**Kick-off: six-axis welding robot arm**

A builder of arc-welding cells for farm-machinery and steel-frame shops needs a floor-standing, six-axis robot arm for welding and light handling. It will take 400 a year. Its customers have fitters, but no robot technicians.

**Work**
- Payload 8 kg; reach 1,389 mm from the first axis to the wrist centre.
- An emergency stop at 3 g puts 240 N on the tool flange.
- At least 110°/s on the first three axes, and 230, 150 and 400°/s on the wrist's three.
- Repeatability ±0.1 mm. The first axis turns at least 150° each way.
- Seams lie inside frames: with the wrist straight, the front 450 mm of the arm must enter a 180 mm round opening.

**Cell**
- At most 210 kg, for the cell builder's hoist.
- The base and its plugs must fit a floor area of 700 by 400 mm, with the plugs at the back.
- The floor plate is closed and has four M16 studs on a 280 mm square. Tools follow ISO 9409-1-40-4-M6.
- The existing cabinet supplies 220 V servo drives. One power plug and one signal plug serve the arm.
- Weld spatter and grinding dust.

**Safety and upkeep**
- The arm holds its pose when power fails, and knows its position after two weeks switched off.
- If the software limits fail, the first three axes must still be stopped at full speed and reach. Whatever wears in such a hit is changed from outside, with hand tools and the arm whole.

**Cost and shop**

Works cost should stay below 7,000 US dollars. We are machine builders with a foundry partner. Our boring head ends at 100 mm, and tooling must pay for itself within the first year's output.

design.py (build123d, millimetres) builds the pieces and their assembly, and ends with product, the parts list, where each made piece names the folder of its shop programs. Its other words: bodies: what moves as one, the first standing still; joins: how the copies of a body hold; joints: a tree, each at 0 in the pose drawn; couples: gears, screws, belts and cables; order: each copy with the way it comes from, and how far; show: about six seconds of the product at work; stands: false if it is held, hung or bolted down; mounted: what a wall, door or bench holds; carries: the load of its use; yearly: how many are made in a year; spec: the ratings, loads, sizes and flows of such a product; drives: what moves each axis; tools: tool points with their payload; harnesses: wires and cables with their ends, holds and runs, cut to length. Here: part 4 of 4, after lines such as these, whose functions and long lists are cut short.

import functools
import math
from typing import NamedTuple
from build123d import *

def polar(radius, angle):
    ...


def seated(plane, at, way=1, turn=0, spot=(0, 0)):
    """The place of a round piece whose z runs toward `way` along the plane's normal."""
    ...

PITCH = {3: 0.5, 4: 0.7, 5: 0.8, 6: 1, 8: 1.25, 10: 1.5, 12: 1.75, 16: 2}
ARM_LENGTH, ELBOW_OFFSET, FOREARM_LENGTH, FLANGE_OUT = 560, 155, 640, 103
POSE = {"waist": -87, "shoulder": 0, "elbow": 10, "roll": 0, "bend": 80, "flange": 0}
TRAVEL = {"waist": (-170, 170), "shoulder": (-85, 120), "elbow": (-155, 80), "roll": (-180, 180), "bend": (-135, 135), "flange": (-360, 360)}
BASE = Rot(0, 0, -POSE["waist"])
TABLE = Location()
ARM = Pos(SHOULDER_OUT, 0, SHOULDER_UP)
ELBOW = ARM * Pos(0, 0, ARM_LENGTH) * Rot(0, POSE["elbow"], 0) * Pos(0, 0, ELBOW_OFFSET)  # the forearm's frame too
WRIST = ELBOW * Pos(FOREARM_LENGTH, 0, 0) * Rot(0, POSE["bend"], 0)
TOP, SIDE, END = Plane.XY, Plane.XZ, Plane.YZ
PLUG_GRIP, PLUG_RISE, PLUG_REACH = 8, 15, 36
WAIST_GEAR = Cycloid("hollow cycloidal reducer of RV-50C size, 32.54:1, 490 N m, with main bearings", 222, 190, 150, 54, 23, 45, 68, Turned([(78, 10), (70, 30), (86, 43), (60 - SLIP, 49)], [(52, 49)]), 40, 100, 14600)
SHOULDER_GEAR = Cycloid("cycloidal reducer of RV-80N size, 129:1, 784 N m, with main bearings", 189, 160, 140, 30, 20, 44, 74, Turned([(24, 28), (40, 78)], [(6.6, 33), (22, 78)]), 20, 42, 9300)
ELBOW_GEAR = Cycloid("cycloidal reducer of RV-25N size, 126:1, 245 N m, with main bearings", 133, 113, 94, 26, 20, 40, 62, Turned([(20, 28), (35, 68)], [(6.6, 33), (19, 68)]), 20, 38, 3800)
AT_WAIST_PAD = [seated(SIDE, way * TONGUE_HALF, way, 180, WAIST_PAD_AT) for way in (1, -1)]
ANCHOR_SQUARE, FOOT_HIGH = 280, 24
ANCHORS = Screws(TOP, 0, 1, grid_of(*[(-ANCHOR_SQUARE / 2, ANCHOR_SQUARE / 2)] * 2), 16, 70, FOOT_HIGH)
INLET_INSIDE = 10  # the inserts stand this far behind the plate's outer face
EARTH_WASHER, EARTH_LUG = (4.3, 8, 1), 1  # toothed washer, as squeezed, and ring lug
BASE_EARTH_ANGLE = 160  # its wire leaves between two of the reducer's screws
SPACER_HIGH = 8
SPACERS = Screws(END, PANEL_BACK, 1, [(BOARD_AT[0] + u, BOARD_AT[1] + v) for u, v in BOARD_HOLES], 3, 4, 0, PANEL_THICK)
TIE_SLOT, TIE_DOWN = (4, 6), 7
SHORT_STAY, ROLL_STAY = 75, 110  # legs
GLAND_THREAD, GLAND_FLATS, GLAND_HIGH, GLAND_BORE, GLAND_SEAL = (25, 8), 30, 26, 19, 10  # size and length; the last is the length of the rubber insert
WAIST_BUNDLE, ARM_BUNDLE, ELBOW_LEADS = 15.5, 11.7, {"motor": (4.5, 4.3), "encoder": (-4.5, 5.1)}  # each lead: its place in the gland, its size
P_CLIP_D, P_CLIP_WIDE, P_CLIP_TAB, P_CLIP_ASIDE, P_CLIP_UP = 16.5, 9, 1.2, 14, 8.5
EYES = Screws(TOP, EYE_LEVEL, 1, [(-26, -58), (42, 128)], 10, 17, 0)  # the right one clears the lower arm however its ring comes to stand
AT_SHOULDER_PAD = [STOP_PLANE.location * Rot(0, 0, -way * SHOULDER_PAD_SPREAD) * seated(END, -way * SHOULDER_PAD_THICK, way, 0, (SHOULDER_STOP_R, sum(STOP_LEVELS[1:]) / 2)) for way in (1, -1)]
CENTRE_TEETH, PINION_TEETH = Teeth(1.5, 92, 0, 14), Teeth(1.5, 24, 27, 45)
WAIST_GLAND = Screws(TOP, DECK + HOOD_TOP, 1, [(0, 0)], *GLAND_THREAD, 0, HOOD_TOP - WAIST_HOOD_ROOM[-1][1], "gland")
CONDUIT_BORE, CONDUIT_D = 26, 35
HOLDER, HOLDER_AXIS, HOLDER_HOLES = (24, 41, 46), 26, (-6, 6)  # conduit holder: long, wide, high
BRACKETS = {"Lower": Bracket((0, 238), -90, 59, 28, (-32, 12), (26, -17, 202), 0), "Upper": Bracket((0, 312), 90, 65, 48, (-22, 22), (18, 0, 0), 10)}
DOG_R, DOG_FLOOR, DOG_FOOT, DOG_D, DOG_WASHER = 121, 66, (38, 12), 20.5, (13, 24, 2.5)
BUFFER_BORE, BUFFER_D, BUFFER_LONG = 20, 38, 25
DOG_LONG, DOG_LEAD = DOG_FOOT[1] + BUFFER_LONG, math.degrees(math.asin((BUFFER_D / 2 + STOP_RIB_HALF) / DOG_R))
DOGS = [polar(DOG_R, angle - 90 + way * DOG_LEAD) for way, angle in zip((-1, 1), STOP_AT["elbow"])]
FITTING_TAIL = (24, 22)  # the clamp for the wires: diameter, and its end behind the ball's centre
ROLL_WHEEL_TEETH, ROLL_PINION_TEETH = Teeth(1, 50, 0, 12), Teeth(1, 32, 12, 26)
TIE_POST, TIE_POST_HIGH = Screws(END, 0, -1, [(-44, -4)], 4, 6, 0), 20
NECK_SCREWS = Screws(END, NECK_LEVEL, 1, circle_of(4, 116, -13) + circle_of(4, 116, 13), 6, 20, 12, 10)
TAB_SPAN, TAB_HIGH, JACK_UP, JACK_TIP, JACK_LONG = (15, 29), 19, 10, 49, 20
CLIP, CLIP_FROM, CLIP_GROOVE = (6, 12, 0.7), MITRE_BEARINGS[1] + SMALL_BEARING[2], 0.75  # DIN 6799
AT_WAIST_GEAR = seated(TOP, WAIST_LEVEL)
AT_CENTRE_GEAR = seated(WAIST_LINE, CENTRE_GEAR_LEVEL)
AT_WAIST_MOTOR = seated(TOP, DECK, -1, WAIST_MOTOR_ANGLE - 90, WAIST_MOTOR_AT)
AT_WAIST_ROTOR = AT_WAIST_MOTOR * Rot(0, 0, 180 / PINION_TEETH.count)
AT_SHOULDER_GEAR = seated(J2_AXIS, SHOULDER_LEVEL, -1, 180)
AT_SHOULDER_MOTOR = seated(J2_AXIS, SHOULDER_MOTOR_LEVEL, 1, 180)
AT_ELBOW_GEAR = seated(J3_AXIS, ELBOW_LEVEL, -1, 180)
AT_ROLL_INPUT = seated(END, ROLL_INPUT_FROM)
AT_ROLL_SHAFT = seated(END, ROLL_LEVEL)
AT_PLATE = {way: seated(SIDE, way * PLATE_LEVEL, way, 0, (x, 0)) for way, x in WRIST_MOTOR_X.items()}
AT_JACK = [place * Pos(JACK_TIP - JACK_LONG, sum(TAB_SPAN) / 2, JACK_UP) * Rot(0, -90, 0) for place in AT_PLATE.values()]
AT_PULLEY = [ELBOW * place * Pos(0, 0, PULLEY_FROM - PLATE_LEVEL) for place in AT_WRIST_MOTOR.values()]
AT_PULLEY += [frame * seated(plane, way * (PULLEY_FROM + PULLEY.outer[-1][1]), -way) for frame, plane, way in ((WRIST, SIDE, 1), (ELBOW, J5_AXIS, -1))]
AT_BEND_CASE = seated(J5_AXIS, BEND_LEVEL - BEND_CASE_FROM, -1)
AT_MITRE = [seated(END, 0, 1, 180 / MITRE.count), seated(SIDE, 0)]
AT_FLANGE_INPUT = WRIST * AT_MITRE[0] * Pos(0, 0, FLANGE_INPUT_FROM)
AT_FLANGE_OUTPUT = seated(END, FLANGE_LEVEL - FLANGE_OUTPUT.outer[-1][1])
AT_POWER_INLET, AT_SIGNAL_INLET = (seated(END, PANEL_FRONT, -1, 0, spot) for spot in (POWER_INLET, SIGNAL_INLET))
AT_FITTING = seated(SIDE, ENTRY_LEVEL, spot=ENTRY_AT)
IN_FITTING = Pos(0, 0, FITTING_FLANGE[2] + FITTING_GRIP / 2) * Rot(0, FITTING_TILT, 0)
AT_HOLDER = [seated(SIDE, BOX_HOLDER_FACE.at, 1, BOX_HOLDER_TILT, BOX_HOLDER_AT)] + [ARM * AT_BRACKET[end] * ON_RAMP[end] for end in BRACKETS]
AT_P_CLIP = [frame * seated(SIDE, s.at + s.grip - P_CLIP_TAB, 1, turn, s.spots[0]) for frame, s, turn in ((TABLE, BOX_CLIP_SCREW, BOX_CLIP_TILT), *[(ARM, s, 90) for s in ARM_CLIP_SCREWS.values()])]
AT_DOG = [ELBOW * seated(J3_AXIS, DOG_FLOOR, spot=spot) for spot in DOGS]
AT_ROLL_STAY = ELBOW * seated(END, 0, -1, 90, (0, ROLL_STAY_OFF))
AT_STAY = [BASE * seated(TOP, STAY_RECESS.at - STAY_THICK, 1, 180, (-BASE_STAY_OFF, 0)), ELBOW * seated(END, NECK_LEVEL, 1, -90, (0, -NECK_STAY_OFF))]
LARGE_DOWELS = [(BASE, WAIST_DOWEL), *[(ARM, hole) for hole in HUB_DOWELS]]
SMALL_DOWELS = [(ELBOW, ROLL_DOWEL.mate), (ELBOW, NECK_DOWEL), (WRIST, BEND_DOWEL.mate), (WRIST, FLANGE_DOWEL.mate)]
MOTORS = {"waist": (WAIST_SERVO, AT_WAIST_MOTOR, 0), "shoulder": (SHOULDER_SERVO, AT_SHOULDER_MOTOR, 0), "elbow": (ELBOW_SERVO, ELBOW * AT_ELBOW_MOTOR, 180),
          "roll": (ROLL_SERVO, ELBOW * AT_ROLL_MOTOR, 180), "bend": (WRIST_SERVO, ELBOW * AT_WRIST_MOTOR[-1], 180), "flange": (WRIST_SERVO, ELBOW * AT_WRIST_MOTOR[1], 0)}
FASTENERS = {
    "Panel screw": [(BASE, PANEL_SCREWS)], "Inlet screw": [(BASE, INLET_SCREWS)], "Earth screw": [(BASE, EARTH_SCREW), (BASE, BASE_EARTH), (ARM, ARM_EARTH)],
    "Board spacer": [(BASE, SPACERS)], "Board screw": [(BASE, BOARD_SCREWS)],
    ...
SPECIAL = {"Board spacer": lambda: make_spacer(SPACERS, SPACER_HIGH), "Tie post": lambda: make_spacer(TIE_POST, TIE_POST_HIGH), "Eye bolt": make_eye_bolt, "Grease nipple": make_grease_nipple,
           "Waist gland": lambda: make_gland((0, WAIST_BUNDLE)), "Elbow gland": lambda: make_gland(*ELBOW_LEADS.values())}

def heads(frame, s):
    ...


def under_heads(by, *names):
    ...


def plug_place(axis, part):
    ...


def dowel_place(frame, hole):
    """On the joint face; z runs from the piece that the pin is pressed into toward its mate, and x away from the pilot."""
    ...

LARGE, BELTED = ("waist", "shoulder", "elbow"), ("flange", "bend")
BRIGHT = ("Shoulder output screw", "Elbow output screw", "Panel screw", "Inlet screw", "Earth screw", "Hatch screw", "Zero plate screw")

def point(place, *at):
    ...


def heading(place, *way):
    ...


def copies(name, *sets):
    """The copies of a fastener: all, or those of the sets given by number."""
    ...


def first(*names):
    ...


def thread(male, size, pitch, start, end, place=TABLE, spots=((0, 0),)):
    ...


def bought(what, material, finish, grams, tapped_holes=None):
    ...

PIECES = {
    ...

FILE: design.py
    **{name: bought(f"hexagon spacer M{s.size} x {high}, male and female", "steel", "zinc steel", high * s.size / 12, thread(True, s.size, PITCH[s.size], 0, -s.length) + thread(False, s.size, PITCH[s.size], high, high - 2 * s.size))
       for name, s, high in (("Board spacer", SPACERS, SPACER_HIGH), ("Tie post", TIE_POST, TIE_POST_HIGH))},
    "Eye bolt": bought(f"eye bolt DIN 580 M{EYES.size}", "steel", "zinc steel", 110, thread(True, EYES.size, PITCH[EYES.size], 0, -EYES.length)),
    "Grease nipple": bought("grease nipple DIN 71412 A M6", "steel", "zinc steel", 3, thread(True, 6, PITCH[6], 0, -6)),
    "Anchor stud": bought("foundation stud M16", "steel", "blackened steel", 105, thread(True, ANCHORS.size, PITCH[ANCHORS.size], ANCHORS.length, 0)),
    "Anchor washer": {"bought": "ISO7089 M16", "finish": "blackened steel"}, "Anchor nut": {"bought": "ISO4032 M16", "finish": "blackened steel"},
    "Jack screw": {"bought": f"ISO4017 M4x{JACK_LONG}"}, "Jack nut": {"bought": "ISO4032 M4"}, "Set screw": {"bought": "ISO4026 M3x6"}, "E-clip": {"bought": f"DIN6799 {CLIP[0]}"},
    **{name: {"bought": f"{s.kind} M{s.size}x{s.length}", "finish": "zinc steel" if name in BRIGHT else "blackened steel"} for name, ((_, s), *_) in FASTENERS.items() if name not in SPECIAL and s.kind != "DIN906"},
}


def housing(axis, n=1):
    return [f"{axis} motor {part}-{n}" for part in ("stator", "brake", "encoder")]


def every(*names):
    return [copy for name in names for copy in copies(name)]


def numbered(name, *numbers):
    return [f"{name}-{n}" for n in numbers]


def plate_washers(*sets):
    return [copy.replace("screw", "washer") for copy in copies("Plate screw", *sets)]


def mitre_set(n):
    return [f"{name}-{n}" for name in ("Mitre shaft", "Mitre gear", "Mitre shim", "Mitre screw", "E-clip")] + numbered("Mitre bearing inner ring", 2 * n - 1, 2 * n)


BODIES = {
    "base": ["Base-1"],
    "turntable": first("Turntable", "Waist reducer case", "Waist case O-ring", "Waist motor O-ring", "Waist lip seal", "Centre bearing outer ring", "Waist striker", "Cable box lid", "Conduit holder")
    + first("Shoulder reducer case", "Shoulder case O-ring", "Shoulder lip seal", "Waist hood", "Hood O-ring", "Grommet", "Cable clip", "Clip screw", "Shoulder stop") + numbered("Shoulder stop pad", 1, 2)
    + every("Hood screw", "Waist gland", "Shoulder stop screw", "Shoulder pad screw")
    + housing("Waist") + housing("Shoulder") + numbered("Motor plug", 1, 2) + numbered("Encoder plug", 1, 2) + every("Waist case screw", "Waist motor screw", "Striker screw", "Eye bolt", "Lid screw", "Shoulder case screw")
    + copies("Grease nipple", 0) + copies("Drain plug", 0, 1) + numbered("Sealing washer", 1, 2) + copies("Holder screw", 0) + copies("Motor screw", 0),
    "lower arm": first("Lower arm", "Arm cover", "Lower conduit bracket", "Upper conduit bracket", "Shoulder reducer carrier", "Shoulder face O-ring", "Elbow reducer carrier", "Elbow face O-ring")
    + [c for name in ("Conduit holder", "Cable clip", "Clip screw", "Large dowel") for c in numbered(name, 2, 3)]
    + every("Shoulder output screw", "Elbow output screw", "Arm cover screw", "Ramp screw") + copies("Grease nipple", 1, 2) + copies("Holder screw", 1, 2) + ["Earth screw-3", "Earth lock washer-3"],
    "elbow housing": first("Elbow housing", "Elbow reducer case", "Elbow case O-ring", "Elbow lip seal", "Rear cap", "Elbow hatch", "Conduit fitting", "Elbow gland", "Tie post")
    + first("Gear case", "Tube lip seal", "Roll motor O-ring", "Roll cable stay", "Roll reducer case", "Roll case O-ring", "Roll bearing outer ring", "Roll lip seal")
    + [c for name in ("Stop dog", "Stop buffer", "Dog washer", "Dog screw") for c in numbered(name, 1, 2)]
    + housing("Elbow") + housing("Roll") + ["Motor plug-3", "Encoder plug-3"] + numbered("Sealing washer", 3, 4)
    + every("Elbow case screw", "Fitting screw", "Hatch screw", "Cap screw", "Gear case screw", "Roll motor screw", "Roll case screw")
    + copies("Stay screw", 1) + copies("Grease nipple", 3) + copies("Drain plug", 2, 3) + copies("Motor screw", 1),
    "forearm": first("Forearm", "Roll reducer output", "Roll output O-ring", "Roll shaft", "Roll guard tube", "Roll bearing inner ring", "Flange belt", "Bend belt", "Bend reducer case", "Bearing carrier", "Bend lip seal", "Side bearing outer ring")
    + housing("Wrist", 1) + housing("Wrist", 2) + ["Cable stay-2"] + [c for name in ("Side cover", "Motor plate", "Jack screw", "Jack nut", "Small dowel") for c in numbered(name, 1, 2)]
    + every("Roll shaft screw", "Neck screw", "Cheek screw", "Plate screw", "Side cover screw", "Wrist motor screw") + plate_washers() + copies("Stay screw", 2),
    "wrist": first("Wrist body", "Bend reducer output", "Bend output O-ring", "Trunnion", "Trunnion O-ring", "Cross shaft lip seal", "Side bearing inner ring", "Bearing sleeve", "Flange reducer case", "Flange case O-ring")
    + numbered("Mitre bearing outer ring", 1, 2, 3, 4) + ["Small dowel-3"] + every("Bend output screw", "Trunnion screw", "Flange case screw", "Wrist drain plug") + copies("Grease nipple", 4),
    "tool flange": first("Tool flange", "Flange reducer output") + copies("Tool flange screw") + ["Small dowel-4"],
    "centre gear": first("Centre gear", "Waist reducer input", "Centre bearing inner ring") + copies("Centre gear screw"),
    "waist rotor": first("Waist motor rotor", "Waist key", "Waist pinion", "Waist pinion washer", "Waist pinion screw"),
    "shoulder rotor": first("Shoulder motor rotor", "Shoulder key", "Shoulder reducer input", "Input gear screw") + ["Sealing washer-5"],
    "elbow rotor": first("Elbow motor rotor", "Elbow key", "Elbow reducer input") + ["Input gear screw-2", "Sealing washer-6"],
    "roll input": first("Roll wave generator", "Roll wheel") + copies("Roll wheel screw"),
    "roll rotor": first("Roll motor rotor", "Roll key", "Roll pinion", "Roll pinion washer", "Roll pinion screw"),
    "bend input": ["Bend wave generator-1", "Pulley-4", "Set screw-4"],
    "bend rotor": ["Wrist motor rotor-2", "Pulley-2", "Set screw-2"],
    "flange input": mitre_set(1) + ["Flange wave generator-1", "Set screw-5"],
    "cross shaft": mitre_set(2) + ["Pulley-3", "Set screw-3"],
    "flange rotor": first("Wrist motor rotor", "Pulley", "Set screw"),
}


def hinge(name, on, moves, place, way=1):
    travel = {"range": [end - POSE[name] for end in TRAVEL[name]]} if name in TRAVEL else {}
    return {"name": name, "type": "hinge", "on": on, "moves": moves, "at": point(place), "axis": heading(place, 0, 0, way)} | travel


JOINTS = [
    hinge("waist", "base", "turntable", AT_WAIST_GEAR * Pos(0, 0, WAIST_GEAR.flange_to)),
    hinge("shoulder", "turntable", "lower arm", AT_SHOULDER_GEAR * Pos(0, 0, SHOULDER_GEAR.flange_to)),
    hinge("elbow", "lower arm", "elbow housing", ELBOW * AT_ELBOW_GEAR * Pos(0, 0, ELBOW_GEAR.flange_to)),
    hinge("roll", "elbow housing", "forearm", ELBOW * AT_ROLL_SHAFT),
    hinge("bend", "forearm", "wrist", WRIST * seated(SIDE, 0, -1)),
    hinge("flange", "wrist", "tool flange", WRIST * AT_FLANGE_OUTPUT),
    *[hinge(name, on, name, place, way) for name, on, place, way in (
        ("centre gear", "turntable", AT_CENTRE_GEAR, 1), ("waist rotor", "turntable", AT_WAIST_MOTOR, -1), ("shoulder rotor", "turntable", AT_SHOULDER_MOTOR, -1),
        ("elbow rotor", "elbow housing", MOTORS["elbow"][1], -1), ("roll input", "elbow housing", ELBOW * AT_ROLL_INPUT, 1), ("roll rotor", "elbow housing", MOTORS["roll"][1], 1),
        ("bend input", "forearm", ELBOW * AT_BEND_CASE, 1), ("bend rotor", "forearm", MOTORS["bend"][1], 1),
        ("flange input", "wrist", WRIST * AT_MITRE[0], 1), ("cross shaft", "wrist", WRIST * AT_MITRE[1], 1), ("flange rotor", "forearm", MOTORS["flange"][1], 1))],
]
# Each ratio is seen from the link that carries the follower. The roll reducer's flexspline is the fixed part, which gives 50 + 1.
# Bending rolls one mitre gear round the other, which the flange's motor makes up for; only "with" in DRIVES says so
COUPLES = [
    {"follows": "centre gear", "drive": "waist", "ratio": -32.54, "between": first("Waist reducer input", "Waist reducer carrier"), "unit": True},
    {"follows": "waist rotor", "drive": "centre gear", "ratio": -CENTRE_TEETH.count / PINION_TEETH.count, "between": first("Waist pinion", "Centre gear")},
    {"follows": "shoulder rotor", "drive": "shoulder", "ratio": 129, "between": first("Shoulder reducer input", "Shoulder reducer carrier"), "unit": True},
    {"follows": "elbow rotor", "drive": "elbow", "ratio": -126, "between": first("Elbow reducer input", "Elbow reducer carrier"), "unit": True},
    {"follows": "roll input", "drive": "roll", "ratio": 51, "between": first("Roll wave generator", "Roll reducer output"), "unit": True},
    {"follows": "roll rotor", "drive": "roll input", "ratio": -ROLL_WHEEL_TEETH.count / ROLL_PINION_TEETH.count, "between": first("Roll pinion", "Roll wheel")},
    {"follows": "bend input", "drive": "bend", "ratio": -100, "between": first("Bend wave generator", "Bend reducer output"), "unit": True},
    {"follows": "bend rotor", "drive": "bend input", "between": ["Pulley-2", "Pulley-4"], "belt": "Bend belt-1"},
    {"follows": "flange input", "drive": "flange", "ratio": -50, "between": first("Flange wave generator", "Flange reducer output"), "unit": True},
    {"follows": "cross shaft", "drive": "flange input", "ratio": -1, "between": ["Mitre gear-2", "Mitre gear-1"]},
    {"follows": "flange rotor", "drive": "cross shaft", "between": ["Pulley-1", "Pulley-3"], "belt": "Flange belt-1"},
]
# Rated torque is the lesser of the reducer's rating and the motor's torque through the gearing, at 80% (cycloidal) or 65% (strain wave); the servo drives limit the peaks likewise.
DRIVES = [{"joint": joint, "by": [f"{axis} motor stator-{n}", f"{axis} motor rotor-{n}"], "rated": rated, "peak": peak, "speed": speed, "brake": True} | ({"with": "bend"} if joint == "flange" else {})
          for joint, axis, n, rated, peak, speed in (("waist", "Waist", 1, 395, 1190, 130), ("shoulder", "Shoulder", 1, 515, 1545, 130), ("elbow", "Elbow", 1, 240, 610, 130),
                                                     ("roll", "Roll", 1, 33, 73, 270), ("bend", "Wrist", 2, 16, 37, 170), ("flange", "Wrist", 1, 7, 23, 455))]
# Only the inner ring of each bearing is pressed; the outer one slides into its seat.
# Lip seals are drawn without the lip's grip and most of the oversize that they are sold with
JOINS = [[*pair, "press"] for pair in (
    first("Waist lip seal", "Turntable"), first("Shoulder lip seal", "Turntable"), first("Elbow lip seal", "Elbow housing"), first("Roll lip seal", "Elbow housing"),
    first("Tube lip seal", "Gear case"), first("Bend lip seal", "Bearing carrier"), first("Cross shaft lip seal", "Trunnion"),
    first("Centre bearing inner ring", "Centre gear"), first("Roll bearing inner ring", "Roll shaft"), first("Side bearing inner ring", "Trunnion"),
    *[(f"Mitre bearing inner ring-{n}", f"Mitre shaft-{(n + 1) // 2}") for n in range(1, 5)],
    *zip(numbered("Large dowel", 1, 2, 3), first("Waist reducer carrier", "Shoulder reducer carrier", "Elbow reducer carrier")),
    *zip(numbered("Small dowel", 1, 2, 3, 4), first("Roll shaft", "Roll shaft", "Wrist body", "Tool flange")))]


def put(names, place=None, travel=0, *way):
    """A step of assembly: the copies come in from `way` (+z, if left out) in that place's frame."""
    names = [names] if isinstance(names, str) else names
    return {"put": names} | ({"from": heading(place, *way), "travel": travel} if place is not None else {})


def led_in(name, place, *moves):
    """A step of several straight moves, given from the copy's seat outward."""
    return {"put": [name], "path": [heading(place, *move) for move in moves]}


def screw_in(name, k=0, travel=0):
    frame, s = FASTENERS[name][k]
    return put(copies(name, k), heads(frame, s)[0], travel or s.length + 2)


def on_washer(washer, name, k=0):
    return screw_in(name, k) | {"put": [washer]}, screw_in(name, k)


def group(name, *steps):
    return {"group": name, "steps": list(steps)}


def servo_unit(axis, n=1):
    return put(housing(axis, n) + [f"{axis} motor rotor-{n}"])


def keyed_motor(axis, place, gear, *fixing):
    """A servo with its gear: the two go in, and come out for a change, as one."""
    return group(f"{axis.lower()} motor", servo_unit(axis), put(f"{axis} key-1", place, 15, *AHEAD), put(gear, place, 55), *on_washer(*fixing))


def dowel_in(size, n):
    frame, hole = {"Large": LARGE_DOWELS, "Small": SMALL_DOWELS}[size][n - 1]
    return put(f"{size} dowel-{n}", dowel_place(frame, hole), 2 * hole.deep)


def dog_in(n):
    return *[put(f"Stop {name}-{n}", AT_DOG[n - 1], 2 * DOG_LONG) for name in ("dog", "buffer")], *on_washer(f"Dog washer-{n}", "Dog screw", n - 1)


def bracket_in(end, *moves):
    """With its holder on, a bracket goes in by the notch in the arm's roof and slides under it."""
    k, name = list(BRACKETS).index(end), f"{end.lower()} conduit bracket"
    return (group(name, put(f"{end} conduit bracket-1"), put(f"Conduit holder-{k + 2}", AT_HOLDER[k + 1], 20), screw_in("Ramp screw", k, 60)),
            led_in(f"@{name}", ARM, *moves, (0, -90, 0)), screw_in("Holder screw", k + 1, 80))


def cycloid_unit(axis, place, *more, parts=("case", "carrier")):
    return group(f"{axis.lower()} reducer", put(first(*[f"{axis} reducer {part}" for part in parts])),
                 put(f"{axis} case O-ring-1", place, 60), put(f"{axis} face O-ring-1", place, 10, *BACK), dowel_in("Large", LARGE.index(axis.lower()) + 1), *more)


def wave_unit(axis):
    return first(f"{axis} reducer case", f"{axis} reducer output", f"{axis} wave generator")


def bearing(name, n=1):
    return [f"{name} bearing {side} ring-{n}" for side in ("inner", "outer")]


def mitre_cartridge(name, holder, n, *seals):
    """The first bearing is pressed on the bare shaft, and the second by its inner ring while the shaft stands on its end."""
    place = WRIST * AT_MITRE[n - 1]
    return [group(f"mitre {n}", put(f"Mitre shaft-{n}"), put(bearing("Mitre", 2 * n - 1), place, 20, *BACK), put(f"Mitre shim-{n}", place, 20, *BACK), put(f"Mitre gear-{n}", place, 20, *BACK), put(f"Mitre screw-{n}", place, 10, *AHEAD)),
            group(name, put(holder), *seals, put(f"@mitre {n}", place, 50, *BACK), put(bearing("Mitre", 2 * n), place, 20), put(f"E-clip-{n}", place, 30, *ASTERN))]


def belt_motor(name, n, way):
    plate, jack = ELBOW * AT_PLATE[way], ELBOW * AT_JACK[n - 1]
    return [group(f"{name} jack", put(f"Jack screw-{n}"), put(f"Jack nut-{n}", jack, 25, *BACK)),
            group(f"{name} motor", servo_unit("Wrist", n), put(f"Motor plate-{n}", plate, 30), screw_in("Wrist motor screw", n - 1), put(f"@{name} jack", jack, 18)),
            put(f"@{name} motor", plate, 110), put(plate_washers(n - 1), plate, 15), screw_in("Plate screw", n - 1)]


BACK = (0, 0, -1)
RIGHT, LEFT, AHEAD, ASTERN = (0, -1, 0), (0, 1, 0), (1, 0, 0), (-1, 0, 0)
# Cap screws are class 12.9; those in or on aluminium are tightened only as class 8.8, and its load-bearing castings are T6.
# Those of the drives, and the set screws, go in with thread-locking adhesive. Earth screws are tightened once the harness's lugs are under them.
# Rear cap and side covers are bedded on liquid gasket.
# The small dowels are pressed into the bare links on an anvil; their heads slide into the strain wave units and the forearm's neck.
ORDER = [
    put("Base-1"), put("Zero plate-1", BASE, 10), screw_in("Zero plate screw"), screw_in("Waist drain plug"), *on_washer("Earth lock washer-2", "Earth screw", 1),
    group("guard tube", put("Waist guard tube-1"), put("Guard tube O-ring-1", BASE, 10, *BACK)), put("@guard tube", BASE, 80),
    # waist
    cycloid_unit("Waist", TABLE, put("Centre gear-1", TABLE, 20), screw_in("Centre gear screw"), put(bearing("Centre"), TABLE, 15), parts=("case", "carrier", "input")),
    group("turntable", put("Turntable-1"), put("Waist lip seal-1", TABLE, 30), put("Shoulder lip seal-1", TABLE, 30, *LEFT), put("@waist reducer", TABLE, 90, *BACK), screw_in("Waist case screw"),
          put("Waist striker-1", TABLE, 45, *BACK), screw_in("Striker screw"), screw_in("Eye bolt")),
    put("@turntable", TABLE, 150), screw_in("Waist output screw", travel=190), put("Cable stay-1", BASE, 90, *BACK), screw_in("Stay screw"),
    group("waist stop", put("Waist stop-1"), *[step for k, place in enumerate(AT_WAIST_PAD) for step in (put(f"Waist stop pad-{k + 1}", BASE * place, 100), screw_in("Waist pad screw", k, 110))]),
    put("@waist stop", BASE, 220, *RIGHT), screw_in("Waist stop screw"), screw_in("Grease nipple"), *on_washer("Sealing washer-1", "Drain plug"),
    group("hood", put("Waist hood-1"), put("Hood O-ring-1", TABLE, 10, *BACK)), put("@hood", TABLE, 200), screw_in("Hood screw"),
    keyed_motor("Waist", AT_WAIST_ROTOR, "Waist pinion-1", "Waist pinion washer-1", "Waist pinion screw"), put("Waist motor O-ring-1", TABLE, 20), put("@waist motor", TABLE, 220), screw_in("Waist motor screw"),
    # shoulder
    cycloid_unit("Shoulder", AT_SHOULDER_GEAR), put("@shoulder reducer", TABLE, 220, *RIGHT), screw_in("Shoulder case screw"), *on_washer("Sealing washer-2", "Drain plug", 1),
    keyed_motor("Shoulder", AT_SHOULDER_MOTOR, "Shoulder reducer input-1", "Sealing washer-5", "Input gear screw"),

    put("Lower arm-1", TABLE, 120, *RIGHT), screw_in("Shoulder output screw"), screw_in("Grease nipple", 1), put("@shoulder motor", TABLE, 110, *LEFT), screw_in("Motor screw"),
    put("Shoulder stop-1", TABLE, 90, *RIGHT), screw_in("Shoulder stop screw"),  # its rear pad comes down the crest's track
    put("Shoulder stop pad-1", AT_SHOULDER_PAD[0] * Rot(0, -4, 0), 110), put("Shoulder stop pad-2", TABLE, 70, *RIGHT), *[screw_in("Shoulder pad screw", k, 110) for k in (0, 1)],
    # elbow housing, with the elbow and roll drives; the roll guard tube goes through its seal on the bench, where the lip can be seen
    group("roll reducer", put(wave_unit("Roll")), put("Roll case O-ring-1", ELBOW, 20, *ASTERN), put("Roll output O-ring-1", ELBOW, 10, *AHEAD),
          put("Roll wheel-1", ELBOW, 15, *ASTERN), screw_in("Roll wheel screw")),
    keyed_motor("Roll", MOTORS["roll"][1], "Roll pinion-1", "Roll pinion washer-1", "Roll pinion screw"),
    group("roll drive", put("Gear case-1"), put("Tube lip seal-1", ELBOW, 40, *AHEAD), screw_in("Grease nipple", 3), *on_washer("Sealing washer-4", "Drain plug", 3), put("@roll reducer", ELBOW, 40, *AHEAD), screw_in("Roll case screw"),
          put("Roll guard tube-1", ELBOW, 90, *AHEAD), put("Roll motor O-ring-1", ELBOW, 10, *ASTERN), put("@roll motor", ELBOW, 50, *ASTERN), screw_in("Roll motor screw"),
          put("Roll cable stay-1", ELBOW, 30, *ASTERN), screw_in("Stay screw", 1), screw_in("Tie post")),
    group("roll shaft", put("Roll shaft-1"), dowel_in("Small", 1), put("Roll lip seal-1", ELBOW, 125, *ASTERN), put(bearing("Roll"), ELBOW, 110, *ASTERN), dowel_in("Small", 2)),  # a split shim under the flange drives the seal home
    cycloid_unit("Elbow", ELBOW * AT_ELBOW_GEAR), keyed_motor("Elbow", MOTORS["elbow"][1], "Elbow reducer input-1", "Sealing washer-6", "Input gear screw", 1),
    group("elbow", put("Elbow housing-1"), put("Elbow lip seal-1", ELBOW, 30, *LEFT),
          put("@elbow reducer", ELBOW, 120, *RIGHT), screw_in("Elbow case screw"), put("@elbow motor", ELBOW, 100, *LEFT), screw_in("Motor screw", 1),
          put("@roll drive", ELBOW, 200, *ASTERN), screw_in("Gear case screw", travel=130), put("@roll shaft", ELBOW, 130, *AHEAD), screw_in("Roll shaft screw"),
          put("Cable stay-2", ELBOW, 20, *AHEAD), screw_in("Stay screw", 2), *on_washer("Sealing washer-3", "Drain plug", 2)),
    put("@elbow", TABLE, 60, *LEFT), screw_in("Elbow output screw"), screw_in("Grease nipple", 2), *dog_in(1), *dog_in(2),
    # forearm and wrist
    *mitre_cartridge("flange shaft", "Bearing sleeve-1", 1),
    *mitre_cartridge("trunnion", "Trunnion-1", 2, put("Cross shaft lip seal-1", WRIST, 15, *RIGHT), put("Trunnion O-ring-1", WRIST, 10, *LEFT)),
    group("carrier", put("Bearing carrier-1"), put(bearing("Side"), ELBOW, 25, *LEFT), put("Bend lip seal-1", ELBOW, 15, *LEFT)),  # a sleeve through its shoulder presses the inner ring on the trunnion
    group("bend reducer", put(wave_unit("Bend")), put("Bend output O-ring-1", WRIST, 10, *RIGHT)),
    group("flange reducer", put(wave_unit("Flange")[:2]), put("Flange case O-ring-1", WRIST, 10, *ASTERN)), group("tool flange", put("Tool flange-1"), dowel_in("Small", 4)),
    group("wrist body", put("Wrist body-1"), dowel_in("Small", 3), screw_in("Grease nipple", 4), screw_in("Wrist drain plug")),
    group("forearm", put("Forearm-1"), put("@wrist body", ELBOW, 110, *AHEAD), put("@bend reducer", ELBOW, 40, *LEFT), screw_in("Cheek screw", 1), screw_in("Bend output screw"),
          put("@flange shaft", WRIST, 60, *AHEAD), put("Flange wave generator-1", WRIST, 15, *AHEAD), put("Set screw-5", AT_FLANGE_INPUT, 50, *AHEAD),
          put("@flange reducer", WRIST, 30, *AHEAD), screw_in("Flange case screw"), put("@tool flange", WRIST, 15, *AHEAD), screw_in("Tool flange screw"),
          put("@trunnion", WRIST, 60, *RIGHT), screw_in("Trunnion screw"), put("@carrier", ELBOW, 30, *RIGHT), screw_in("Cheek screw")),
    # A long straight driver tightens the neck while the forearm's flanks are bare. The bend motor is plugged through the right window before the flange motor goes in there.
    put("@forearm", ELBOW, 100, *AHEAD), *[led_in(name, ELBOW, (2 * NECK_SCREWS.length, 0, 0), (0, *spot)) for name, spot in zip(copies("Neck screw"), NECK_SCREWS.spots)],
    *belt_motor("bend", 2, -1), *belt_motor("flange", 1, 1),
    *[step for n, place in enumerate(AT_PULLEY) for step in (put(f"Pulley-{n + 1}", ELBOW, 15, *(LEFT if n % 2 else RIGHT)), put(f"Set screw-{n + 1}", place, 10, *AHEAD))],
    {"put": first("Flange belt", "Bend belt"), "in_place": "wound"},  # endless: slipped over the pulleys while the motor plates are slack, then jacked tight
    # harness and covers
    put("Conduit holder-1", TABLE, 70, *RIGHT), screw_in("Holder screw"), *bracket_in("Lower", (10, 0, 0), (0, 0, -90)), *bracket_in("Upper", (0, 0, 82)),
    *on_washer("Earth lock washer-3", "Earth screw", 2), put("Conduit fitting-1", TABLE, 30, *RIGHT), screw_in("Fitting screw"),
    *[put(f"{name}-{n + 1}", plug_place(axis, part), PLUG_GRIP + 1) for n, axis in enumerate(LARGE) for name, part in (("Motor plug", "brake"), ("Encoder plug", "encoder"))],
    # Glands, grommet and clips open, and are closed round the laid harness.
    screw_in("Waist gland"), screw_in("Elbow gland"), put("Grommet-1", TABLE, 85, *RIGHT),
    *[step for k, place in enumerate(AT_P_CLIP) for step in (put(f"Cable clip-{k + 1}", place, 80), screw_in("Clip screw", k, 80))],
    group("connector plate", put("Connector plate-1"), put(first("Power inlet", "Signal inlet"), BASE, 20, *ASTERN), screw_in("Inlet screw"),
          *on_washer("Earth lock washer-1", "Earth screw"), screw_in("Board spacer"), put("Battery board-1", BASE, 20, *AHEAD), screw_in("Board screw")),
    put("Connector gasket-1", BASE, 20, *ASTERN), put("@connector plate", BASE, 50, *ASTERN), screw_in("Panel screw"),
    put("Cable box lid-1", TABLE, 20, *RIGHT), screw_in("Lid screw"), put("Arm cover-1", TABLE, 20, *RIGHT), screw_in("Arm cover screw"),
    put("Elbow hatch-1", TABLE, 20, *RIGHT), screw_in("Hatch screw"), put("Rear cap-1", ELBOW, 70, *ASTERN), screw_in("Cap screw"),
    put("Side cover-1", TABLE, 30, *RIGHT), screw_in("Side cover screw"), put("Side cover-2", TABLE, 30, *LEFT), screw_in("Side cover screw", 1),
    put(numbered("Anchor stud", 1, 2, 3, 4), BASE, ANCHORS.length + 2, *BACK),  # the studs stand in the foundation, and the robot is lowered onto them
    *[led_in(f"Anchor {name}-{n}", BASE, (0, 0, 50), (*spot, 0)) for n, spot in enumerate(ANCHORS.spots, 1) for name in ("washer", "nut")],
    put(first("Power hood", "Signal plug"), BASE, 40, *ASTERN),  # their cables to the cabinet are left out
]

# ================================================================ wiring
# The cabinet is a unit of its own. Its stop circuit takes the power off the drives and the brakes, which then close by their springs.
#   Motor power: 3 x 220 V from one servo drive an axis, on the power inlet; U, V, W and PE to each motor. Peaks are three times the amps in AXIS_WIRES, which every contact bears; each drive trips after 3 s of that, or at once on a short.
#   Brakes: 24 V from one relay an axis, on the power inlet; two wires to each brake, 3.1 A in all.
#   Encoders: 5 V, 0.1 A each, and RS-485 from the same drive, on the signal inlet; two twisted pairs to each encoder, their cores folded double in the crimps, and their screen on a pin of its own in every plug.
#   Turn counters: 3.6 V, under 0.1 mA each, from the fused battery board; two wires to each encoder.
#   Earth: from the power inlet to a screw of its own on the connector plate, in the base and in the lower arm; the other links have it from their motors.
# The arm harness ends under the rear cap, where the elbow's two leads and the wrist harness plug into it.
# Through waist and roll the wires lie loose, so that each twists by itself; they are clamped with that axis at its zero. A wide braid sheathes them in the waist.
AXIS_WIRES = {"waist": (16, 5, 0.7), "shoulder": (16, 6, 0.8), "elbow": (20, 3, 0.7), "roll": (22, 1.6, 0.3), "bend": (22, 1.1, 0.3), "flange": (22, 1.1, 0.3)}  # AWG, motor amps, brake amps
MOTOR_CORES = {"U": "brown", "V": "black", "W": "grey", "PE": "green-yellow"}
BRAKE_CORES, BATTERY_CORES = {"brake+": "orange", "brake-": "blue"}, ("red", "black")
ENCODER_CORES = {"5V": "brown", "0V": "white", "data+": "green", "data-": "yellow", "screen": "screen"}
ENCODER_CABLE = {"kind": "2x2x0.08 screened robot cable", "d": 3.5}
MOTOR_PINS, ENCODER_PINS = len(MOTOR_CORES) + len(BRAKE_CORES), len(ENCODER_CORES) + len(BATTERY_CORES)
HEAVY_PINS, POWER_PINS = 6, 42  # the 40 A contacts take the phases of waist and shoulder
MAIN_BUNDLE, WRIST_BUNDLE = 20, 9.4  # over the rubber tape that pads each tie


def motor_end(axis, part):
    place = plug_place(axis, part)
    on = f"Wrist motor {part}-{BELTED.index(axis) + 1}" if axis in BELTED else f"{axis.title()} motor {part}-1"
    if axis in LARGE:
        name, kind = ("Motor plug", "M23 6") if part == "brake" else ("Encoder plug", "M17 7")
        return {"on": on, "drawn": f"{name}-{LARGE.index(axis) + 1}", "by": kind, "at": point(place, PLUG_REACH, 0, PLUG_RISE), "out": heading(place, *AHEAD)}
    return {"on": on, "by": "Micro-Fit 2x3" if part == "brake" else "Micro-Fit 2x4", "at": point(place), "out": heading(place), "row": heading(place, *LEFT), "exit": heading(place, *AHEAD)}


def motor_ends(*axes):
    return {f"{axis} {name}": motor_end(axis, part) | {"keyed": "the axis's number on a sleeve"} for axis in axes for name, part in (("motor", "brake"), ("encoder", "encoder"))}


def link_ends(where, way):
    """One half of the two inline pairs: the arm harness's (way 1), or the one that mates with it."""
    return {name: {"on": on, "by": kind, "at": point(ELBOW, *at), "out": heading(ELBOW, *[way * v for v in out]), "row": heading(ELBOW, *row)} | ({"mates": f"Arm harness.{name}"} if way < 0 else {})
            for name, (kind, on, at, out, row) in LINKS.items() if name.startswith(where)}


def threaded(ends):
    return {name: end | THREADED for name, end in ends.items()}


def earth_lug(k, out):
    frame, place = FASTENERS["Earth screw"][k][0], under_heads(EARTH_LUG, "Earth screw")[k]
    return {"on": f"Earth screw-{k + 1}", "by": "ring M4", "at": point(place), "out": heading(frame, *out), "row": heading(place)}


def hold(frame, at, along, **how):
    return {"at": point(frame, *at), "along": heading(frame, *along)} | how


def tied(copy, place, leg, bundle, way=1):
    return hold(place, (-bundle / 2, 0, leg - TIE_DOWN), (0, 0, way), tie=copy)


def in_gland(name, x=0):
    return hold(heads(*FASTENERS[name][0])[0], (x, 0, GLAND_HIGH - GLAND_SEAL / 2), (0, 0, 1), by=f"{name}-1")


def run(frame, start, length, end, *led, cover="sleeve"):
    return {"via": [start, length, *[point(frame, *at) for at in led], end]} | ({"cover": cover} if cover else {})


def pins_of(end, count, slot=0):
    return [f"{end}.{count * slot + k + 1}" for k in range(count)]


def plug_pins(where, slot=0):
    """An axis's pins in a pair of plugs, in the order of its cores: motor, brake, encoder, battery."""
    return pins_of(f"{where} motor", MOTOR_PINS, slot) + pins_of(f"{where} encoder", ENCODER_PINS, slot)


def inlet_pins(axis):
    n, power, phases = list(POSE).index(axis), pins_of("power", POWER_PINS), HEAVY_PINS // 2
    heavy = power[:HEAVY_PINS][phases * n:][:phases]
    motor = heavy + power[HEAVY_PINS + phases * n:][:phases] if heavy else pins_of("power", MOTOR_PINS, n)
    return motor + pins_of("signal", len(ENCODER_CORES), n) + pins_of("battery", len(BATTERY_CORES), n)


def harness(name, after, ends, holds, runs, axes, earths=()):
    """axes: for each axis, its pins at both ends. The harness takes those cores that start at one of its own ends."""
    wires, cables = list(earths), []
    for axis, both in axes.items():
        (gauge, amps, brake_amps), pairs = AXIS_WIRES[axis], zip(*both)
        wires += [["PE" if core == "PE" else f"{axis} {core}", *next(pairs), f"AWG{gauge} flex PTFE 600 V {colour}", amps * (core != "PE")] for core, colour in MOTOR_CORES.items()]
        wires += [[f"{axis} {core}", *next(pairs), f"AWG24 flex PTFE {colour}", brake_amps] for core, colour in BRAKE_CORES.items()]
        signals = [[pin.split(".") for pin in next(pairs)] for _ in ENCODER_CORES]
        cables += [ENCODER_CABLE | {"from": signals[0][0][0], "to": signals[0][1][0], "cores": [[f"{axis} {core}", a, b, colour, 0.1 * (core != "screen")] for (core, colour), ((_, a), (_, b)) in zip(ENCODER_CORES.items(), signals)]}]
        wires += [[net, *next(pairs), f"AWG26 flex PTFE {colour}", 0.001] for net, colour in zip((f"BAT{list(POSE).index(axis) + 1}", "GND"), BATTERY_CORES)]
    return {"name": name, "after": after, "ends": ends, "holds": holds, "runs": runs,
            "wires": [wire for wire in wires if wire[1].split(".")[0] in ends], "cables": [cable for cable in cables if cable["from"] in ends]}


# Inline pairs: kind, what it lies on, its place in the elbow housing, the way that the arm harness leaves, and the row of pins
LINKS = {"elbow link motor": ("Mini-Fit 2x3", "Roll cable stay-1", (-48, 0, 17), RIGHT, AHEAD), "elbow link encoder": ("Micro-Fit 2x4", "Roll cable stay-1", (-68, 0, 16), RIGHT, AHEAD),
         "wrist link motor": ("Micro-Fit 2x6", "Elbow housing-1", (-76, -56.5, 13), AHEAD, BACK), "wrist link encoder": ("Micro-Fit 2x7", "Elbow housing-1", (-76, -60, -9), AHEAD, BACK)}
# The wires go through the guard tubes and the conduit fitting with bare crimped contacts, which are then pushed home: in the inlets, and in the arm's and the wrist's plugs under the rear cap.
# All other plugs are made up on the bench.
THREADED = {"fitted_in_place": True}
ENDS = {
    "power": {"on": "Power hood-1", "drawn": "Power inlet-1", "by": f"heavy-duty {POWER_PINS}", "amps": 10, "mm2": 2.5, "at": point(BASE * AT_POWER_INLET, 0, 0, -INLET_INSIDE), "out": heading(BASE, *AHEAD)} | THREADED,
    "signal": {"on": "Signal plug-1", "drawn": "Signal inlet-1", "by": "M40 31", "amps": 5, "mm2": 0.25, "at": point(BASE * AT_SIGNAL_INLET, 0, 0, -INLET_INSIDE), "out": heading(BASE, *AHEAD)} | THREADED,
    "battery": {"board": "Battery board-1", "ref": "J1"},
    "earth": earth_lug(0, RIGHT), "base earth": earth_lug(1, (*polar(1, BASE_EARTH_ANGLE), 0)), "arm earth": earth_lug(2, (0, 0, 1)),
    **motor_ends("waist", "shoulder"), **threaded(motor_ends("roll") | link_ends("elbow", 1) | link_ends("wrist", 1)),
}
HOLDS = {
    "inlet tie": tied("Cable stay-1", AT_STAY[0], SHORT_STAY, MAIN_BUNDLE, -1),
    "waist gland": in_gland("Waist gland"), "table fork": hold(TABLE, (0, 0, WAIST_GLAND.at + GLAND_HIGH + 5), (0, 0, 1)),
    # Holders and fitting grip the conduits. Just behind each, on both sides of shoulder and elbow, a clip or the fitting's tail clamps the wires.
    **{f"clip {n + 1}": hold(place, (0, P_CLIP_ASIDE, P_CLIP_UP), AHEAD, by=f"Cable clip-{n + 1}") for n, place in enumerate(AT_P_CLIP)},
    **{f"holder {n + 1}": hold(place, (0, 0, HOLDER_AXIS), AHEAD, by=f"Conduit holder-{n + 1}") for n, place in enumerate(AT_HOLDER)},
    "fitting": hold(ELBOW * AT_FITTING * IN_FITTING, (0, 0, 0), BACK, by="Conduit fitting-1"),
    "fitting tail": hold(ELBOW * AT_FITTING * IN_FITTING, (0, 0, 4 - FITTING_TAIL[1]), BACK, by="Conduit fitting-1"),
    "elbow fork": hold(ELBOW, (-12, -55.5, TIE_POST.spots[0][1]), ASTERN, tie="Tie post-1"),
}
WRIST_HOLDS = {"elbow tie": tied("Roll cable stay-1", AT_ROLL_STAY, ROLL_STAY, WRIST_BUNDLE, -1), "neck tie": tied("Cable stay-2", AT_STAY[1], SHORT_STAY, WRIST_BUNDLE)}
CONDUIT = f"conduit {CONDUIT_BORE}"
RUNS = [
    # These four are long enough to turn the connector plate round for a change of cells.
    run(BASE, "power", 310, "inlet tie", (-170, -62, 100), (-85, -75, 100), (-80, -25, 122)), run(BASE, "signal", 315, "inlet tie", (-175, 55, 122), (-85, 75, 100), (-80, 25, 122)),
    run(BASE, "battery", 290, "inlet tie", (-200, 60, 45), (-125, 70, 60), (-125, 25, 105), cover="twisted"),
    run(BASE, "earth", 340, "inlet tie", (-255, -62, 165), (-200, -70, 70), (-150, -25, 70), (-125, -8, 105), cover=None),
    run(BASE, "base earth", 135, "inlet tie", (-95, 30, 136), (-110, 8, 108), cover=None), run(ARM, "clip 2", 80, "arm earth", (2, -112, 272), cover=None),
    run(BASE, "inlet tie", 525, "waist gland", (-90, 0, 28), (-30, 0, 30), (0, 0, 90), (0, 0, 300), cover="braid"), run(TABLE, "waist gland", 10, "table fork", cover="shrink"),
    run(TABLE, "table fork", 165, "waist motor", (22, 20, 465), (55, 52, 435)), run(TABLE, "table fork", 160, "waist encoder", (22, 20, 475), (55, 52, 460)),
    run(TABLE, "table fork", 250, "shoulder motor", (25, 25, 465), (68, 90, 425)), run(TABLE, "table fork", 285, "shoulder encoder", (25, 25, 465), (72, 112, 415)),
    run(TABLE, "table fork", 305, "clip 1", (-22, -17, 462), (-46, -33, 430), (-50, -38, 375), (-45, -58, 328), (-41, -93, 319), (-35, -122, 324)), run(TABLE, "clip 1", 45, "holder 1"),
    run(TABLE, "holder 1", 530, "holder 2", (130, -145, 350), (222, -178, 400), (245, -200, 490), (195, -182, 595), cover=CONDUIT),
    run(ARM, "holder 2", 78, "clip 2"), run(ARM, "clip 2", 77, "clip 3"), run(ARM, "clip 3", 62, "holder 3"),
    run(ARM, "holder 3", 485, "fitting", (5, -210, 435), (45, -278, 520), (105, -268, 610), (122, -190, 660), cover=CONDUIT),
    run(ELBOW, "fitting", 18, "fitting tail"), run(ELBOW, "fitting tail", 127, "elbow fork", (76, -70, -27), (45, -57, -16)),
    run(ELBOW, "elbow fork", 75, "roll motor"), run(ELBOW, "elbow fork", 100, "roll encoder"),
    run(ELBOW, "elbow fork", 80, "elbow link motor"), run(ELBOW, "elbow fork", 95, "elbow link encoder"),
    run(ELBOW, "elbow fork", 60, "wrist link motor"), run(ELBOW, "elbow fork", 57, "wrist link encoder"),
]
ELBOW_RUNS = {"motor": [run(ELBOW, "elbow link motor", 95, "gland"), run(ELBOW, "gland", 148, "elbow motor", (-62, 122, -35), (-80, 108, -70))],
              "encoder": [run(ELBOW, "elbow link encoder", 100, "gland"), run(ELBOW, "gland", 148, "elbow encoder", (-72, 132, -40))]}
WRIST_RUNS = [
    run(ELBOW, "wrist link motor", 120, "elbow tie", (-135, -26, 8)), run(ELBOW, "wrist link encoder", 125, "elbow tie", (-138, -27, -2)),
    run(ELBOW, "elbow tie", 400, "neck tie", cover=None),
    run(ELBOW, "neck tie", 125, "flange motor"), run(ELBOW, "neck tie", 135, "flange encoder"),
    run(ELBOW, "neck tie", 200, "bend motor", (360, -5, -36), (420, -6, -36)), run(ELBOW, "neck tie", 205, "bend encoder", (360, -15, -36), (420, -17, -36)),
]
EARTHS = [["PE", f"power.{POWER_PINS - k}", f"{end}.1", f"{size} green-yellow"] for k, (end, size) in enumerate((("earth", "2.5 mm2"), ("base earth", "2.5 mm2"), ("arm earth", "AWG18 flex PTFE 600 V")))]
LINKED = {"elbow": plug_pins("elbow link"), "bend": plug_pins("wrist link"), "flange": plug_pins("wrist link", 1)}
HARNESSES = [
    harness("Arm harness", "Fitting screw-1", ENDS, HOLDS, RUNS, {axis: (inlet_pins(axis), LINKED.get(axis) or plug_pins(axis)) for axis in POSE}, EARTHS),
    *[harness(f"Elbow {part} lead", "Fitting screw-1", link_ends(f"elbow link {part}", -1) | {f"elbow {part}": motor_ends("elbow")[f"elbow {part}"]},
              {"gland": in_gland("Elbow gland", ELBOW_LEADS[part][0])}, runs, {"elbow": (LINKED["elbow"], plug_pins("elbow"))}) for part, runs in ELBOW_RUNS.items()],
    harness("Wrist harness", "Neck screw-1", threaded(link_ends("wrist", -1)) | motor_ends(*BELTED), WRIST_HOLDS, WRIST_RUNS, {axis: (LINKED[axis], plug_pins(axis)) for axis in BELTED}),
]


def blow_on_dog(n, way):
    """At the middle of its buffer, along the circle that it stands on."""
    place, (u, v, _) = AT_DOG[n - 1], Vector(*DOGS[n - 1]).normalized() * way
    return {"on": f"Stop dog-{n}", "at": point(place, 0, 0, DOG_FOOT[1] + BUFFER_LONG / 2), "way": heading(place, -v, u, 0)}


def blow_on_pad(stop, place):
    return {"on": stop, "at": point(place), "way": heading(place, *BACK)}


OVERRUNS = [blow_on_pad("Waist stop-1", BASE * AT_WAIST_PAD[0]) | {"newtons": 40000}, blow_on_pad("Shoulder stop-1", AT_SHOULDER_PAD[0]) | {"newtons": 55000},
            *[blow_on_dog(n, way) | {"newtons": 20000} for n, way in ((1, -1), (2, 1))]]

product = {
    "name": "Six-axis welding and handling robot arm, 8 kg",
    "yearly": 400,
    "pieces": PIECES, "bodies": BODIES, "joins": JOINS, "joints": JOINTS, "couples": COUPLES, "drives": DRIVES, "order": ORDER, "harnesses": HARNESSES,
    "tools": [{"on": "Tool flange-1", "at": point(WRIST, FLANGE_OUT, 0, 0), "payload_kg": 8}],
    "carries": [{"on": ["Tool flange-1"], "newtons": 80}],
    "stands": False, "mounted": ["Base-1", *numbered("Anchor stud", 1, 2, 3, 4)],
    "show": [{"move": {"waist": 55, "shoulder": 15, "elbow": -20, "bend": -25}, "seconds": 1.2},
             {"move": {"waist": 62, "shoulder": 42, "elbow": -22, "roll": 35, "bend": -30, "flange": -120}, "seconds": 1},
             {"move": {"waist": 112, "shoulder": 42, "elbow": -22, "roll": -35, "bend": -30, "flange": 250}, "seconds": 2.2, "steady": True},
             {"move": {"waist": 100, "shoulder": -10, "elbow": -35, "roll": -90, "bend": -90, "flange": 90}, "seconds": 1},
             {"move": dict.fromkeys(POSE, 0), "seconds": 1.3}],
    # Loads: the payload in an emergency stop at 3 g, and on each stop an overrun at top speed and full reach.
    "spec": {"grams": 180000, "volts": 220, "mates": [["Tool flange-1", "PCD 40"], ["Base-1", f"holes {ANCHOR_SQUARE}"]],
             "loads": [{"on": "Tool flange-1", "newtons": 240, "way": [0, 0, -1]}, *OVERRUNS]},
}
